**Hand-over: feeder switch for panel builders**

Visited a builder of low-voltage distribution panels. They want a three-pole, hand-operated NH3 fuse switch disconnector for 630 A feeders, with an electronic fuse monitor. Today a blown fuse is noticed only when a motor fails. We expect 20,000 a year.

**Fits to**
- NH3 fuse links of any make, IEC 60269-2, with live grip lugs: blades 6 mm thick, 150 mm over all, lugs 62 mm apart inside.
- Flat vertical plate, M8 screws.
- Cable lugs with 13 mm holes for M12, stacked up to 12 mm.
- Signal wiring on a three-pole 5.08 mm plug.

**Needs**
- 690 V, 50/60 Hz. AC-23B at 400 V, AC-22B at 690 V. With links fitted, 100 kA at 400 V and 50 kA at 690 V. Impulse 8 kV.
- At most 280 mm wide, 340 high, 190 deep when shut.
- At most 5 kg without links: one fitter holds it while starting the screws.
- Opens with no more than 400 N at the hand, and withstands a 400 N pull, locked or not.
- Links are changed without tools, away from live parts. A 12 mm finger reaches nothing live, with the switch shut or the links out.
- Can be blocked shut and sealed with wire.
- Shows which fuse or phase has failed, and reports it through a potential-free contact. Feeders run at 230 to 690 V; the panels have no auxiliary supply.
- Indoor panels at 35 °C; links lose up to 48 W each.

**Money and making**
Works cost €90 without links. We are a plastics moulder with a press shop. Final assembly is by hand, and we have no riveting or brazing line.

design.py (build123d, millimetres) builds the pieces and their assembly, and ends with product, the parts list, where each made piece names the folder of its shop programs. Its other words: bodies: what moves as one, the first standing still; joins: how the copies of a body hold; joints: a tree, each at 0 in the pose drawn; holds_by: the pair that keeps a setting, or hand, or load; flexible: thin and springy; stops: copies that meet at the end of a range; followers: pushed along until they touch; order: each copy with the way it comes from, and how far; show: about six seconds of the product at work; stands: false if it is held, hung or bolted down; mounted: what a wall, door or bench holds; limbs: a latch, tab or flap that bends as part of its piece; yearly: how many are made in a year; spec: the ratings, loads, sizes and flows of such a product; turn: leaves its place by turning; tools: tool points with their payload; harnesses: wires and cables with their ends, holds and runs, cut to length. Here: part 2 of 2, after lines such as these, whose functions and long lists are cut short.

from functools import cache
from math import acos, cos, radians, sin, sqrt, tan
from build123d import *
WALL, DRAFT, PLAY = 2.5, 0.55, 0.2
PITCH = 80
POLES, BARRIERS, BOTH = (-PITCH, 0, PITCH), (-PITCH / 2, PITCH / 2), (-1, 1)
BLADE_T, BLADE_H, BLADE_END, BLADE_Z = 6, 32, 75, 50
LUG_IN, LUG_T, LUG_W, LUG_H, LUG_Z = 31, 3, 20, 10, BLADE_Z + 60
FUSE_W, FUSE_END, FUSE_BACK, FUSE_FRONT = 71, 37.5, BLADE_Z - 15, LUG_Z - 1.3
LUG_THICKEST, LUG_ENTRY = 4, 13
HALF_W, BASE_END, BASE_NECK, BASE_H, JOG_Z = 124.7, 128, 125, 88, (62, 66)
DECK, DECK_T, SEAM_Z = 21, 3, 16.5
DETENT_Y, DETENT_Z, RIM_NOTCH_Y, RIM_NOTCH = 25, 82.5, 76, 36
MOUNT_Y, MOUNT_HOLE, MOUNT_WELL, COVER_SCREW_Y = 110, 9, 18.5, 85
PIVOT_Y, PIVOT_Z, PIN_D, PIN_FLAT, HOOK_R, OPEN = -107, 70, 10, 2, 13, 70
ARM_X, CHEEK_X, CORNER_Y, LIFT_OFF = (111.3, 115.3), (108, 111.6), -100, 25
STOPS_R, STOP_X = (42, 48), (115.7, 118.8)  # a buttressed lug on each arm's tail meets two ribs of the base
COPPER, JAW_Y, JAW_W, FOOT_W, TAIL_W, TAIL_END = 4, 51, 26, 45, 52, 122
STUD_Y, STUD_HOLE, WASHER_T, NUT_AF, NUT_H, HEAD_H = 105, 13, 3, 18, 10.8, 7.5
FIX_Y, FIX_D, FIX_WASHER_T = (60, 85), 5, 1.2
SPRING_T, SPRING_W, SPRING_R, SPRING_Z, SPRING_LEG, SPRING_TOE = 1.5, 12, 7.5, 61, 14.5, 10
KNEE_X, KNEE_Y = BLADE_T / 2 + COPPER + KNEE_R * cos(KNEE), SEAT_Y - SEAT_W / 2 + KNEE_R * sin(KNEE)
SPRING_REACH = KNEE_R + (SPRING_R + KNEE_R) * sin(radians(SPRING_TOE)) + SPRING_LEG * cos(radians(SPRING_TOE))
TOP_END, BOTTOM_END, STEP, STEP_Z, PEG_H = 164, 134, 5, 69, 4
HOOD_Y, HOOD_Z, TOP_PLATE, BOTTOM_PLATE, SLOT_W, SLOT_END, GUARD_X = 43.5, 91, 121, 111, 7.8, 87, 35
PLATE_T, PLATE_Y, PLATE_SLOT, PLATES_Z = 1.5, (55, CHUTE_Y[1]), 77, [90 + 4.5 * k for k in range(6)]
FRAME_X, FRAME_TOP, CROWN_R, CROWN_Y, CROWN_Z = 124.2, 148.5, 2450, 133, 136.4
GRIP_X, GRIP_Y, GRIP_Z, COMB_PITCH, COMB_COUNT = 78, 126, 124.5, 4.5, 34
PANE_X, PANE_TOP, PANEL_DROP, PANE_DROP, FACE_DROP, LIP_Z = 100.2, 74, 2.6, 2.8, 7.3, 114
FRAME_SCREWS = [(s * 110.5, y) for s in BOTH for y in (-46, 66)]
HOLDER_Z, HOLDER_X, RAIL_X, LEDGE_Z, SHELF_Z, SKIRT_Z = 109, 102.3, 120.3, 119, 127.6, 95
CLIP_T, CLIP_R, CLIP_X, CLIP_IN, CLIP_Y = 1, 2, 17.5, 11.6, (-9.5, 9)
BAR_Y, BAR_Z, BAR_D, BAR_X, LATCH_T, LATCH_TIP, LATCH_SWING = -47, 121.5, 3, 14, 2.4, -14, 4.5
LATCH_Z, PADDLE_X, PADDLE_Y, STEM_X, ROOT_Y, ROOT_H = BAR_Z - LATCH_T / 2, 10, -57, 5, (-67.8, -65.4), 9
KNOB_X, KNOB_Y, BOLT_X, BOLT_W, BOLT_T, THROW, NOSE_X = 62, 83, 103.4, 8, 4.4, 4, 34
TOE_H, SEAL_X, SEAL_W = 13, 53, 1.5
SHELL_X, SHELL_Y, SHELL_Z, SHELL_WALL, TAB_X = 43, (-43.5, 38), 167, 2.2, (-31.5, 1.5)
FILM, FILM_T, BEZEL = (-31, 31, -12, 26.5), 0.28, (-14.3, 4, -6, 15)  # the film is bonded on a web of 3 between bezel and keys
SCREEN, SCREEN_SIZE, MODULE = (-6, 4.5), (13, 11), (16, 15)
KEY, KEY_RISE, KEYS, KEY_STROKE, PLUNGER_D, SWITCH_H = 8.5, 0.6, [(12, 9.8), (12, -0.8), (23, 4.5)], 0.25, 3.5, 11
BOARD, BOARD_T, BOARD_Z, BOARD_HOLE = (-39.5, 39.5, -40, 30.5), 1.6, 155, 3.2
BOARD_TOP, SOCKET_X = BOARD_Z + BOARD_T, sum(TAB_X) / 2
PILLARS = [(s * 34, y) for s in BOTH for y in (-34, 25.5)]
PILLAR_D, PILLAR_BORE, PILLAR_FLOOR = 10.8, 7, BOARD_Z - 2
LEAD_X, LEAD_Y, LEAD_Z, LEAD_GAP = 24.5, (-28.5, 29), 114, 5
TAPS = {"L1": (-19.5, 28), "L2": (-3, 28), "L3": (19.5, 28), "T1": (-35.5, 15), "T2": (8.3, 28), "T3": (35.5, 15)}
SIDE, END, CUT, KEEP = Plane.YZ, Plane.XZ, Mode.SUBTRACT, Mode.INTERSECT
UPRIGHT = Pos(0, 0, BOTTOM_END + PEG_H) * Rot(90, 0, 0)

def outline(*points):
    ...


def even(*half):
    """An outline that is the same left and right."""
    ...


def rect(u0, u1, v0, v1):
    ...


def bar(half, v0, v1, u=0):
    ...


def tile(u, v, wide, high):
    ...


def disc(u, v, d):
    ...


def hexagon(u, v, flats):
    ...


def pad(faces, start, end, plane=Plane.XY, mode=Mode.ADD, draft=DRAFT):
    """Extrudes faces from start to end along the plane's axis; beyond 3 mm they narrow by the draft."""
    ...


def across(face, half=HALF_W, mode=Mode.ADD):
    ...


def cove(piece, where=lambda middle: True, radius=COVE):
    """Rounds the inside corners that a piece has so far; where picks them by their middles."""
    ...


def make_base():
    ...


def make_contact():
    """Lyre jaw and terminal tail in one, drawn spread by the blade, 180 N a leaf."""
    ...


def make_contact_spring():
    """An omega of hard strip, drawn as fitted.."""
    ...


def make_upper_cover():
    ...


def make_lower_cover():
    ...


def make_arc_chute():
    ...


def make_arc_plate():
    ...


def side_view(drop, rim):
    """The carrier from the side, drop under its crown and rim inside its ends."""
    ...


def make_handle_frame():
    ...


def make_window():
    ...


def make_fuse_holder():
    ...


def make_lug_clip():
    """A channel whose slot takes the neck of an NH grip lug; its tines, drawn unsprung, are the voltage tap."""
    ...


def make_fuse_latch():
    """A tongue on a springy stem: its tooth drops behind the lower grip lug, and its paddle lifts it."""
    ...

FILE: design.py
def make_lock_slider():
    back, rail, foot = SHELF_Z + 0.1, HOLDER_Z + WALL + PLAY, PIVOT_Z - 0.6
    front, heel, toe = back + 2.9, BOLT_X + BOLT_W, STOP_X[0] - 1  # the frame holds the bar down on the shelf
    with BuildPart() as slider:
        # two notches for a seal wire come out over the shelf's channel when it is locked
        pad([rect(KNOB_X - 12, SEAL_X - SEAL_W / 2, back, front), rect(SEAL_X + SEAL_W / 2, heel + 1, back, front)], 0, 6, END)
        pad(bar(SEAL_W, back, front, SEAL_X), 0, 1.8, END)
        pad(bar(4.5, front - 1, front + 0.5, KNOB_X - 2), 0, 1, END)
        with BuildSketch(END):
            with Locations((KNOB_X, front + 1)):
                RectangleRounded(3, 7, 1.2)
        extrude(amount=-3)
        # bolt that ties the holder's rail to a rib of the base; left thrown, its ramp pushes it back as the carrier shuts
        ramp = outline((BOLT_X, foot), (toe, foot), (toe, foot - 3), (toe - THROW - 0.5, foot - TOE_H), (BOLT_X, foot - TOE_H))
        pad(rect(BOLT_X, heel, foot, back + 1) + rect(BOLT_X, toe, rail, rail + BOLT_W) + ramp, 0, BOLT_T / 2, END)
        # detent finger
        pad(outline((KNOB_X - 11, back + 0.2), (NOSE_X + 1.5, back + 0.2), (NOSE_X, back - 1.1), (NOSE_X - 1.5, back + 0.2), (NOSE_X - 1.5, back + 1.7), (KNOB_X - 11, back + 1.9)), 0, 4.5, END)
        mirror(about=END)
    return slider.part


# ---- Monitor

@cache
def shell_form(wall):
    side, front, (low, high) = SHELL_X - wall, SHELL_Z - wall, SHELL_Y
    with BuildPart() as form:
        with BuildSketch(END):
            with BuildLine():
                Polyline((side - 9, front), (0, front), (0, LIP_Z), (side + 0.5, LIP_Z), (side, front - 4))
                RadiusArc((side - 9, front), (side, front - 4), 16)
            make_face()
            mirror(about=Plane.YZ)
        extrude(amount=50, both=True)
        with BuildSketch(SIDE):
            with BuildLine():
                Polyline((high - wall - 7.3, SHELL_Z + 1), (low + wall + 0.5, SHELL_Z + 1), (low + wall - 0.1, LIP_Z), (high - wall + 0.5, LIP_Z))
                RadiusArc((high - wall - 7.3, SHELL_Z + 1), (high - wall + 0.5, LIP_Z), 210)
            make_face()
        extrude(amount=50, both=True, mode=KEEP)
        if not wall:
            fillet([e for e in form.edges() if e.center().Z > LIP_Z + 1 and e.center().Y > 20], 1.5)
    return form.part


def make_monitor_shell():
    inside, low = SHELL_Z - SHELL_WALL, SHELL_Y[0]
    with BuildPart() as shell:
        add(shell_form(0))
        add(shell_form(SHELL_WALL), mode=CUT)
        cove(shell, radius=SHELL_WALL / 2)
        across(side_view(PANE_DROP, 0), mode=CUT)
        pad(outline((low + 1, SHELL_Z), (low - 6, SHELL_Z), (low - 6, inside + 0.2), (low + 1, inside)), *TAB_X, SIDE, draft=0)  # tab over the signal plug
        pad(bar(9.2, BOARD_Z - 15.6, BOARD_Z + 0.3, SOCKET_X), low, low + 3, END, CUT)  # for a three-pole 5.08 plug, 15 high
        pad(rect(*BEZEL), SHELL_Z, SHELL_Z + 0.4)
        pad([tile(*SCREEN, *SCREEN_SIZE)] + [disc(*p, PLUNGER_D + 0.6) for p in KEYS], inside, SHELL_Z + 0.5, mode=CUT)
        pad([disc(*p, 6.4) for p in PILLARS], inside + 0.5, BOARD_TOP)
        pad([disc(*p, 2.3) for p in PILLARS], BOARD_TOP, inside - 0.3, mode=CUT, draft=0)
    return shell.part


def film_opening(gap=0.1):
    return rect(BEZEL[0] - gap, BEZEL[1] + gap, BEZEL[2] - gap, BEZEL[3] + gap)


@cache
def key_pillows():
    with BuildPart() as pillows:
        with BuildSketch():
            with Locations(KEYS):
                Rectangle(KEY + 2 * KEY_RISE, KEY + 2 * KEY_RISE)
        extrude(amount=KEY_RISE, taper=45)
    return pillows.part


def make_key_film():
    """A membrane that is unbroken over its three embossed keys: it insulates the finger from the live board."""
    with BuildPart() as film:
        pad(rect(*FILM) - film_opening(), 0, FILM_T)
        pad(film_opening(0.1 + FILM_T) - film_opening(), 0, FILM_T + KEY_RISE)
        add(Pos(0, 0, FILM_T) * key_pillows())
        add(key_pillows(), mode=CUT)
    return film.part


def make_display_lens():
    """A clear cap."""
    under, (wide, high) = SHELL_Z - SHELL_WALL - PLAY, SCREEN_SIZE
    with BuildPart() as lens:
        pad(tile(0, 0, MODULE[0] + 3.2, MODULE[1] + 3.2), BOARD_TOP, under)
        pad(tile(0, 0, wide - 2 * PLAY, high - 2 * PLAY), under, SHELL_Z + 0.1)
        pad(tile(0, 0, MODULE[0] + 0.8, MODULE[1] + 0.8), BOARD_TOP, under - 1.2, mode=CUT)
        pad(tile(0, 0, wide - 2.4, high - 2.4), under - 1.2, SHELL_Z - 1.1, mode=CUT)
    return lens.part


def make_board():
    with BuildPart() as board:
        pad(rect(*BOARD), 0, BOARD_T)
        pad([disc(*p, BOARD_HOLE) for p in PILLARS], 0, BOARD_T, mode=CUT)
    return board.part


# ---- Bought parts

def make_fuse_link():
    with BuildPart() as fuse:
        pad(bar(FUSE_W / 2, FUSE_BACK, FUSE_FRONT), -FUSE_END, FUSE_END, END, draft=0)
        fillet(fuse.edges().filter_by(Axis.Y), 5)
        pad(even((1, BLADE_Z), (BLADE_T / 2, BLADE_Z + 4), (BLADE_T / 2, BLADE_Z + BLADE_H)), -BLADE_END, BLADE_END, END, draft=0)
        for s in BOTH:
            pad([bar(BLADE_T / 2, FUSE_FRONT, LUG_Z), bar(LUG_W / 2, LUG_Z, LUG_Z + LUG_H)], s * LUG_IN, s * (LUG_IN + LUG_T), END)
    return fuse.part


def make_display():
    with BuildPart() as display:
        pad(tile(0, 0, 10, 2.5), 0, 3.8, draft=0)
        pad(tile(0, 0, *MODULE), 3.8, 5)
        pad(tile(0, 0, 14.5, 11.6), 5, 6.3)
    return display.part


def make_key_switch():
    with BuildPart() as switch:
        pad(tile(0, 0, 6, 6), 0, 3.5, draft=0)
        pad(disc(0, 0, PLUNGER_D + 0.1), 3.5, 1 - KEY_STROKE, mode=CUT)
    return switch.part


def make_key_plunger():
    with BuildPart() as plunger:
        pad(disc(0, 0, PLUNGER_D), 1, SWITCH_H, draft=0)
    return plunger.part


def make_tapping_screw(d, length):
    with BuildPart() as screw:
        with BuildSketch(END):
            add(outline((0, -length), (0.1 * d, -length), (d / 2, 0.8 * d - length), (d / 2, 0), (0.95 * d, 0), (0.95 * d, 0.48 * d), (0.62 * d, 0.83 * d), (0, 0.83 * d)))
        revolve()
    return screw.part


def make_contact_screw():
    with BuildPart() as screw:
        with BuildSketch(END):
            add(outline((0, -8), (FIX_D / 2, -8), (FIX_D / 2, 0), (4.75, 0), (4.75, 1.7), (2.85, 3.7), (0, 3.7)))
        revolve()
    return screw.part


def make_terminal_bolt():
    with BuildPart() as bolt:
        pad(hexagon(0, 0, NUT_AF), 0, HEAD_H, draft=0)
        pad(disc(0, 0, 12), 0, -35, draft=0)  # long enough for lugs or bars 14 thick
    return bolt.part


def make_terminal_nut():
    with BuildPart() as nut:
        pad(hexagon(0, 0, NUT_AF) - disc(0, 0, 12), 0, NUT_H, draft=0)
    return nut.part


def make_spring_washer(outside, bore, thick):
    with BuildPart() as washer:
        pad(disc(0, 0, outside) - disc(0, 0, bore), 0, thick)
    return washer.part


def at(x, y, z):
    """A point of the lying pieces, in the upright product."""
    return [x, -z, y + BOTTOM_END + PEG_H]


def copies(name, count, first=1):
    return [f"{name}-{k}" for k in range(first, first + count)]


if __name__ == "__main__":
    poles = [UPRIGHT * Pos(x, 0) for x in POLES]
    jaws = [pole * Rot(0, 0, turn) for turn in (0, 180) for pole in poles]
    fixings = [jaw * Pos(0, y, DECK - DECK_T - FIX_WASHER_T) for jaw in jaws for y in FIX_Y]
    keys = [UPRIGHT * Pos(*p) for p in KEYS]
    contact, omega, chute, plate, clip = make_contact(), make_contact_spring(), make_arc_chute(), make_arc_plate(), make_lug_clip()
    latch, fuse, switch, plunger = make_fuse_latch(), make_fuse_link(), make_key_switch(), make_key_plunger()
    bolt, nut, washer = make_terminal_bolt(), make_terminal_nut(), make_spring_washer(29, STUD_HOLE, WASHER_T)
    screw, small_washer = make_contact_screw(), make_spring_washer(11, 5.3, FIX_WASHER_T)
    middle, small = make_tapping_screw(4.2, 13), make_tapping_screw(2.9, 9.5)
    assembly = Compound(children=[
        UPRIGHT * make_base(),  # Base-1
        *[jaw * Pos(0, 0, DECK) * contact for jaw in jaws],  # Contact
        *[jaw * Pos(0, KNEE_Y + SPRING_REACH, SPRING_Z) * Rot(90, 0, 0) * omega for jaw in jaws],  # Contact spring
        *[fixing * Rot(180, 0, 0) * screw for fixing in fixings],  # Contact screw
        *[fixing * small_washer for fixing in fixings],  # Contact washer
        *[jaw * Pos(0, STUD_Y, DECK) * Rot(180, 0, 0) * bolt for jaw in jaws],  # Terminal bolt
        *[jaw * Pos(0, STUD_Y, DECK + COPPER) * washer for jaw in jaws],  # Spring washer
        *[jaw * Pos(0, STUD_Y, DECK + COPPER + WASHER_T) * nut for jaw in jaws],  # Terminal nut
        UPRIGHT * make_upper_cover(),  # Upper cover-1
        UPRIGHT * Rot(0, 0, 180) * make_lower_cover(),  # Lower cover-1
        *[UPRIGHT * Pos(x, s * COVER_SCREW_Y, HOOD_Z) * middle for x in BARRIERS for s in BOTH],  # Cover screw
        *[pole * chute for pole in poles],  # Arc chute
        *[pole * Pos(0, 0, z) * plate for pole in poles for z in PLATES_Z],  # Arc plate
        UPRIGHT * make_handle_frame(),  # Handle frame-1
        UPRIGHT * make_window(),  # Window-1
        UPRIGHT * make_fuse_holder(),  # Fuse holder-1
        *[UPRIGHT * Pos(*p, HOLDER_Z) * Rot(180, 0, 0) * middle for p in FRAME_SCREWS],  # Frame screw
        *[pole * Pos(0, y, LUG_Z - CLIP_T) * clip for y in (LUG_IN, -LUG_IN) for pole in poles],  # Lug clip
        *[pole * latch for pole in poles],  # Fuse latch
        *[pole * fuse for pole in poles],  # Fuse link
        UPRIGHT * Pos(0, KNOB_Y) * make_lock_slider(),  # Lock slider-1
        UPRIGHT * make_monitor_shell(),  # Monitor shell-1
        UPRIGHT * Pos(0, 0, SHELL_Z) * make_key_film(),  # Key film-1
        UPRIGHT * Pos(0, 0, BOARD_Z) * make_board(),  # Board-1
        UPRIGHT * Pos(*SCREEN, BOARD_TOP) * make_display(),  # Display-1
        UPRIGHT * Pos(*SCREEN) * make_display_lens(),  # Display lens-1
        *[key * Pos(0, 0, BOARD_TOP) * switch for key in keys],  # Key switch
        *[key * Pos(0, 0, BOARD_TOP) * plunger for key in keys],  # Key plunger
        *[UPRIGHT * Pos(*p, PILLAR_FLOOR) * Rot(180, 0, 0) * small for p in PILLARS],  # Monitor screw
    ])

FRONT, BACK, UP, DOWN, RIGHT = [0, -1, 0], [0, 1, 0], [0, 0, 1], [0, 0, -1], [1, 0, 0]
BLUE, GREY, NYLON = "#8498ad plastic", "#5c6266 plastic", "PA6-GF30 V0"
HINGE = {"at": at(0, PIVOT_Y, PIVOT_Z), "axis": RIGHT}
CLIP_TO_NOTCH, LEAD_LENGTHS = 27.5, (56, 64, 56, 88, 102, 88)
DETENTS = [("left detent", -1), ("right detent", 1)]


def sense_lead(k):
    """The lead from lug clip k, behind its cross band and through the window, to its pad on the board."""
    pole, upper, net = POLES[k % 3], k < 3, list(TAPS)[k]
    side = pole / PITCH or (-1 if upper else 1)
    way, y = (-side, LEAD_Y[upper] + LEAD_GAP / 2) if pole else (side, LEAD_Y[upper] - LEAD_GAP / 2)
    slot, over = side * LEAD_X, 135 if upper else 133
    return {"name": f"Sense lead {k + 1}", "after": "@monitor board",
            "ends": {"clip": {"on": f"Lug clip-{k + 1}", "by": "solder", "at": at(pole + way * (CLIP_IN + CLIP_T), y, LEAD_Z), "out": [way, 0, 0]},
                     "pad": {"board": "Board-1", "ref": f"J{k + 1}", "out": BACK}},
            "holds": {"notch": {"by": "glue", "on": "Fuse holder-1", "at": at(pole / 2, y, LEAD_Z), "along": [way, 0, 0]}} if pole else {},
            "runs": [{"via": ["clip", *([CLIP_TO_NOTCH, "notch"] if pole else []), LEAD_LENGTHS[k], at(slot, y, LEAD_Z), at(slot, y, over), at(*TAPS[net], 137), "pad"], "dressed": True}],
            "wires": [[net, "clip.1", "pad.1", "0.5 mm2 silicone 1000 V black", 0.03]]}


product = {
    "name": "NH3 fuse switch disconnector with fuse monitor",
    "yearly": 20000,
    "pieces": {
        "Base": {"folder": "base", "material": NYLON, "finish": "#3a3a3c plastic"},
        "Contact": {"folder": "contact", "material": "copper ETP", "finish": "silver",
                    "threads": [{"male": False, "d": FIX_D, "pitch": 0.8, "from": [0, y, 0], "to": [0, y, COPPER]} for y in FIX_Y]},
        "Contact spring": {"folder": "contact_spring", "material": "stainless spring steel 301", "finish": "stainless steel"},
        "Upper cover": {"folder": "upper_cover", "material": NYLON, "finish": BLUE},
        "Lower cover": {"folder": "lower_cover", "material": NYLON, "finish": BLUE},
        "Arc chute": {"folder": "arc_chute", "material": NYLON, "finish": GREY},
        "Arc plate": {"folder": "arc_plate", "material": "steel DC01", "finish": "zinc steel"},
        "Handle frame": {"folder": "handle_frame", "material": NYLON, "finish": BLUE},
        "Window": {"folder": "window", "material": "PC V0", "finish": "clear"},
        "Fuse holder": {"folder": "fuse_holder", "material": NYLON, "finish": GREY},
        "Lug clip": {"folder": "lug_clip", "material": "phosphor bronze", "finish": "tin"},
        "Fuse latch": {"folder": "fuse_latch", "material": NYLON, "finish": GREY},
        "Lock slider": {"folder": "lock_slider", "material": NYLON, "finish": BLUE},
        "Monitor shell": {"folder": "monitor_shell", "material": "PC-ABS V0", "finish": BLUE},
        "Key film": {"folder": "key_film", "material": "PET", "finish": "#38383a plastic", "flexible": True},
        "Display lens": {"folder": "display_lens", "material": "PC V0", "finish": "clear"},
        "Board": {"folder": "board", "material": "FR4", "finish": "green plastic"},
        "Fuse link": {"bought": "NH3 fuse link gG 630 A 48 W with live grip lugs", "finish": "#4c5052 paint", "material": "steatite", "grams": 900},
        "Display": {"bought": "LCD display module 0.5 inch I2C with LED backlight 3.3 V 0.005 W", "finish": "#55565a plastic", "material": "glass", "grams": 2},
        "Key switch": {"bought": "tact switch 6x6x11 SMD 12 V 50 mA", "finish": "black plastic", "grams": 0.3},
        "Key plunger": {"bought": "tact switch 6x6x11 SMD 12 V 50 mA", "finish": "black plastic", "grams": 0.1},  # the key switch's moving part
        "Terminal bolt": {"bought": "ISO4017 M12x35"},
        "Terminal nut": {"bought": "ISO4032 M12"},
        "Spring washer": {"bought": "conical spring washer DIN 6796 for M12", "finish": "zinc steel", "material": "spring steel", "grams": 12},  # drawn pressed flat
        "Contact screw": {"bought": "ISO7045 M5x8"},
        "Contact washer": {"bought": "conical spring washer DIN 6796 for M5", "finish": "zinc steel", "material": "spring steel", "grams": 0.7},  # drawn pressed flat
        "Cover screw": {"bought": "TAPPING 4.2x13"},
        "Frame screw": {"bought": "TAPPING 4.2x13"},
        "Monitor screw": {"bought": "TAPPING 2.9x9.5"},
    },
    "bodies": {
        "base": ["Base-1"],
        # the fuse links ride in the carrier only while latched: each slides up and out once its paddle is pressed
        "carrier": ["Handle frame-1", "Window-1", "Fuse holder-1", "Monitor shell-1", "Key film-1", "Board-1", "Display-1", "Display lens-1", *copies("Frame screw", 4),
                    *copies("Lug clip", 6), *copies("Fuse latch", 3), *copies("Fuse link", 3), *copies("Key switch", 3), *copies("Monitor screw", 4)],
        "slider": ["Lock slider-1"],
        **{f"key {k}": [f"Key plunger-{k}"] for k in (1, 2, 3)},
    },
    "joins": [
        *[[f"Contact spring-{k}", f"Contact-{k}", "snap"] for k in range(1, 7)],  # no barb: its preload holds its round knees 0.7 deep in their seats
        *[[name, "Upper cover-1", "snap"] for name in copies("Arc chute", 3)],
        *[[name, "Fuse holder-1", "snap"] for name in copies("Lug clip", 6)],
        *[[name, "Fuse holder-1", "press"] for name in copies("Fuse latch", 3)],
        *[[name, "Board-1", "solder"] for name in ["Display-1", *copies("Key switch", 3)]],
        ["Key film-1", "Monitor shell-1", "glue"],
    ],
    "joints": [
        # all six jaws and both detents hold it shut, the lock bars it, and at the open stop it lifts off its pins
        {"name": "open", "type": "hinge", "on": "base", "moves": "carrier", **HINGE, "range": [0, OPEN], "holds_by": ["Contact-2", "Fuse link-2"]},
        {"name": "lock", "type": "slide", "on": "carrier", "moves": "slider", "at": at(KNOB_X, KNOB_Y, SHELF_Z), "axis": RIGHT, "range": [0, THROW],
         "holds_by": ["Lock slider-1", "Fuse holder-1"]},
        *[{"name": f"press {k}", "type": "slide", "on": "carrier", "moves": f"key {k}", "at": at(*p, SHELL_Z), "axis": BACK, "range": [0, KEY_STROKE]}
          for k, p in enumerate(KEYS, 1)],
    ],
    "stops": [
        {"joint": "open", "at": 0, "between": ["Handle frame-1", "Upper cover-1"]},
        {"joint": "open", "at": OPEN, "between": ["Fuse holder-1", "Base-1"]},
        *[{"joint": "lock", "at": end, "between": ["Lock slider-1", "Fuse holder-1"]} for end in (0, THROW)],
    ],
    "limbs": [
        *[{"name": f"release {k}", "of": f"Fuse latch-{k}", "box": [[-BAR_X - 1, ROOT_Y[1] + 0.5, HOOD_Z], [BAR_X + 1, 0, SHELF_Z]],
           "at": at(x, ROOT_Y[1] + 0.5, BAR_Z), "axis": RIGHT, "range": [0, LATCH_SWING]} for k, x in enumerate(POLES, 1)],
        {"name": "lock detent", "of": "Lock slider-1", "box": [[NOSE_X - 2, -5, SHELF_Z - 2], [KNOB_X - 12.2, 5, SHELF_Z + 3]],
         "at": at(KNOB_X - 12.2, KNOB_Y, SHELF_Z + 1), "axis": UP, "range": [0, 4.2]},
        *[{"name": name, "of": "Fuse holder-1", "box": [[s * RAIL_X - 4, DETENT_Y - 4, DETENT_Z - 6], [s * RAIL_X + 4, DETENT_Y + 4, HOLDER_Z - 0.5]],
           "at": at(s * (RAIL_X - WALL / 2), DETENT_Y, HOLDER_Z - 0.5), "axis": [0, 0, s], "range": [0, 3.5]} for name, s in DETENTS],
    ],
    "followers": [{"joint": "lock detent", "between": ["lock detent", "Fuse holder-1"], "toward": -1},
                  *[{"joint": name, "between": [name, "Base-1"], "toward": -1} for name, _ in DETENTS]],
    "harnesses": [sense_lead(k) for k in range(6)],
    "order": [
        {"put": ["Base-1"]},
        {"put": copies("Terminal bolt", 6), "from": FRONT, "travel": 90},
        *[step for k in range(1, 7) for step in (
            {"group": f"jaw {k}", "steps": [{"put": [f"Contact-{k}"]}, {"put": [f"Contact spring-{k}"], "from": UP if k < 4 else DOWN, "travel": 70}]},
            {"put": [f"@jaw {k}"], "from": FRONT, "travel": 90})],
        *[{"put": copies(name, 6 * len(FIX_Y)), "from": BACK, "travel": 30} for name in ("Contact washer", "Contact screw")],
        *[{"put": copies(name, 6), "from": FRONT, "travel": 90} for name in ("Spring washer", "Terminal nut")],
        {"put": ["Upper cover-1", "Lower cover-1"], "from": FRONT, "travel": 100},
        {"put": copies("Cover screw", 4), "from": FRONT, "travel": 20},
        *[step for k in range(3) for step in (
            {"group": f"chute {k + 1}", "steps": [{"put": [f"Arc chute-{k + 1}"]}, {"put": copies("Arc plate", len(PLATES_Z), len(PLATES_Z) * k + 1), "from": UP, "travel": 40}]},
            {"put": [f"@chute {k + 1}"], "from": FRONT, "travel": 20})],
        {"group": "monitor board", "steps": [
            {"put": ["Board-1"]},
            *[{"put": [f"Key switch-{k}", f"Key plunger-{k}"], "from": FRONT, "travel": 15} for k in (1, 2, 3)],
            *[{"put": [name], "from": FRONT, "travel": 15} for name in ("Display-1", "Display lens-1")]]},
        {"group": "carrier", "steps": [
            {"put": ["Fuse holder-1"]},
            *[{"put": names, "from": FRONT, "travel": 80} for names in (
                copies("Lug clip", 6), copies("Fuse latch", 3), ["Lock slider-1"], ["Window-1"], ["@monitor board"], ["Monitor shell-1"])],
            {"put": copies("Monitor screw", 4), "from": BACK, "travel": 80},
            {"put": ["Key film-1"], "from": FRONT, "travel": 10},
            {"put": ["Handle frame-1"], "from": FRONT, "travel": 90},
            {"put": copies("Frame screw", 4), "from": BACK, "travel": 70},
            {"put": copies("Fuse link", 3), "path": [[0, 0, LUG_ENTRY], [0, 80, 0]]}]},
        {"put": ["@carrier"], "turn": {**HINGE, "angle": OPEN}, "path": [[0, 0, LIFT_OFF], [0, -80, 0]]},
    ],
    "show": [
        {"move": {"open": OPEN}, "seconds": 1.5},
        {"move": {"release 3": LATCH_SWING}, "seconds": 0.4},
        {"move": {"release 3": 0}, "seconds": 0.4},
        {"move": {"open": 0}, "seconds": 1.5},
        {"move": {"lock": THROW}, "seconds": 0.6},
        {"move": {"press 3": KEY_STROKE}, "seconds": 0.3},
        {"move": {"press 3": 0}, "seconds": 0.3},
        {"light": True, "seconds": 1},
    ],
    "stands": False,
    "mounted": ["Base-1"],  # by the installer's four M8 screws
    "spec": {
        "size": [2 * HALF_W, None, TOP_END + BOTTOM_END + 2 * PEG_H],
        # also 60 Hz, and 100 kA at 400 V; the fault rating holds only with the fuse links
        "volts": 690, "amps": 630, "hz": 50, "ka": 50, "bil_kv": 8, "watts_lost": 3 * 48 + 60, "cooling": "AN", "ip": 20, "grams": 6900,  # with three fuse links
        "mates": [*[[name, "NH3 base", at(x, 0, BLADE_Z), FRONT] for name, x in zip(copies("Contact", 3), POLES)],
                  ["Terminal bolt-2", "stud M12"], ["Terminal bolt-5", "stud M12"], ["Fuse link-2", "NH3 fuse"]],
        "loads": [{"on": "Handle frame-1", "newtons": 400, "way": BACK, "at": at(0, (GRIP_Y + FRAME_TOP) / 2, CROWN_Z)}],
        "swap": {"pull": FRONT, "grip": "Handle frame-1", "release": "latch", "live": True, "tools": False},  # the carrier is pulled on load; the links are dead when unlatched
    },
}
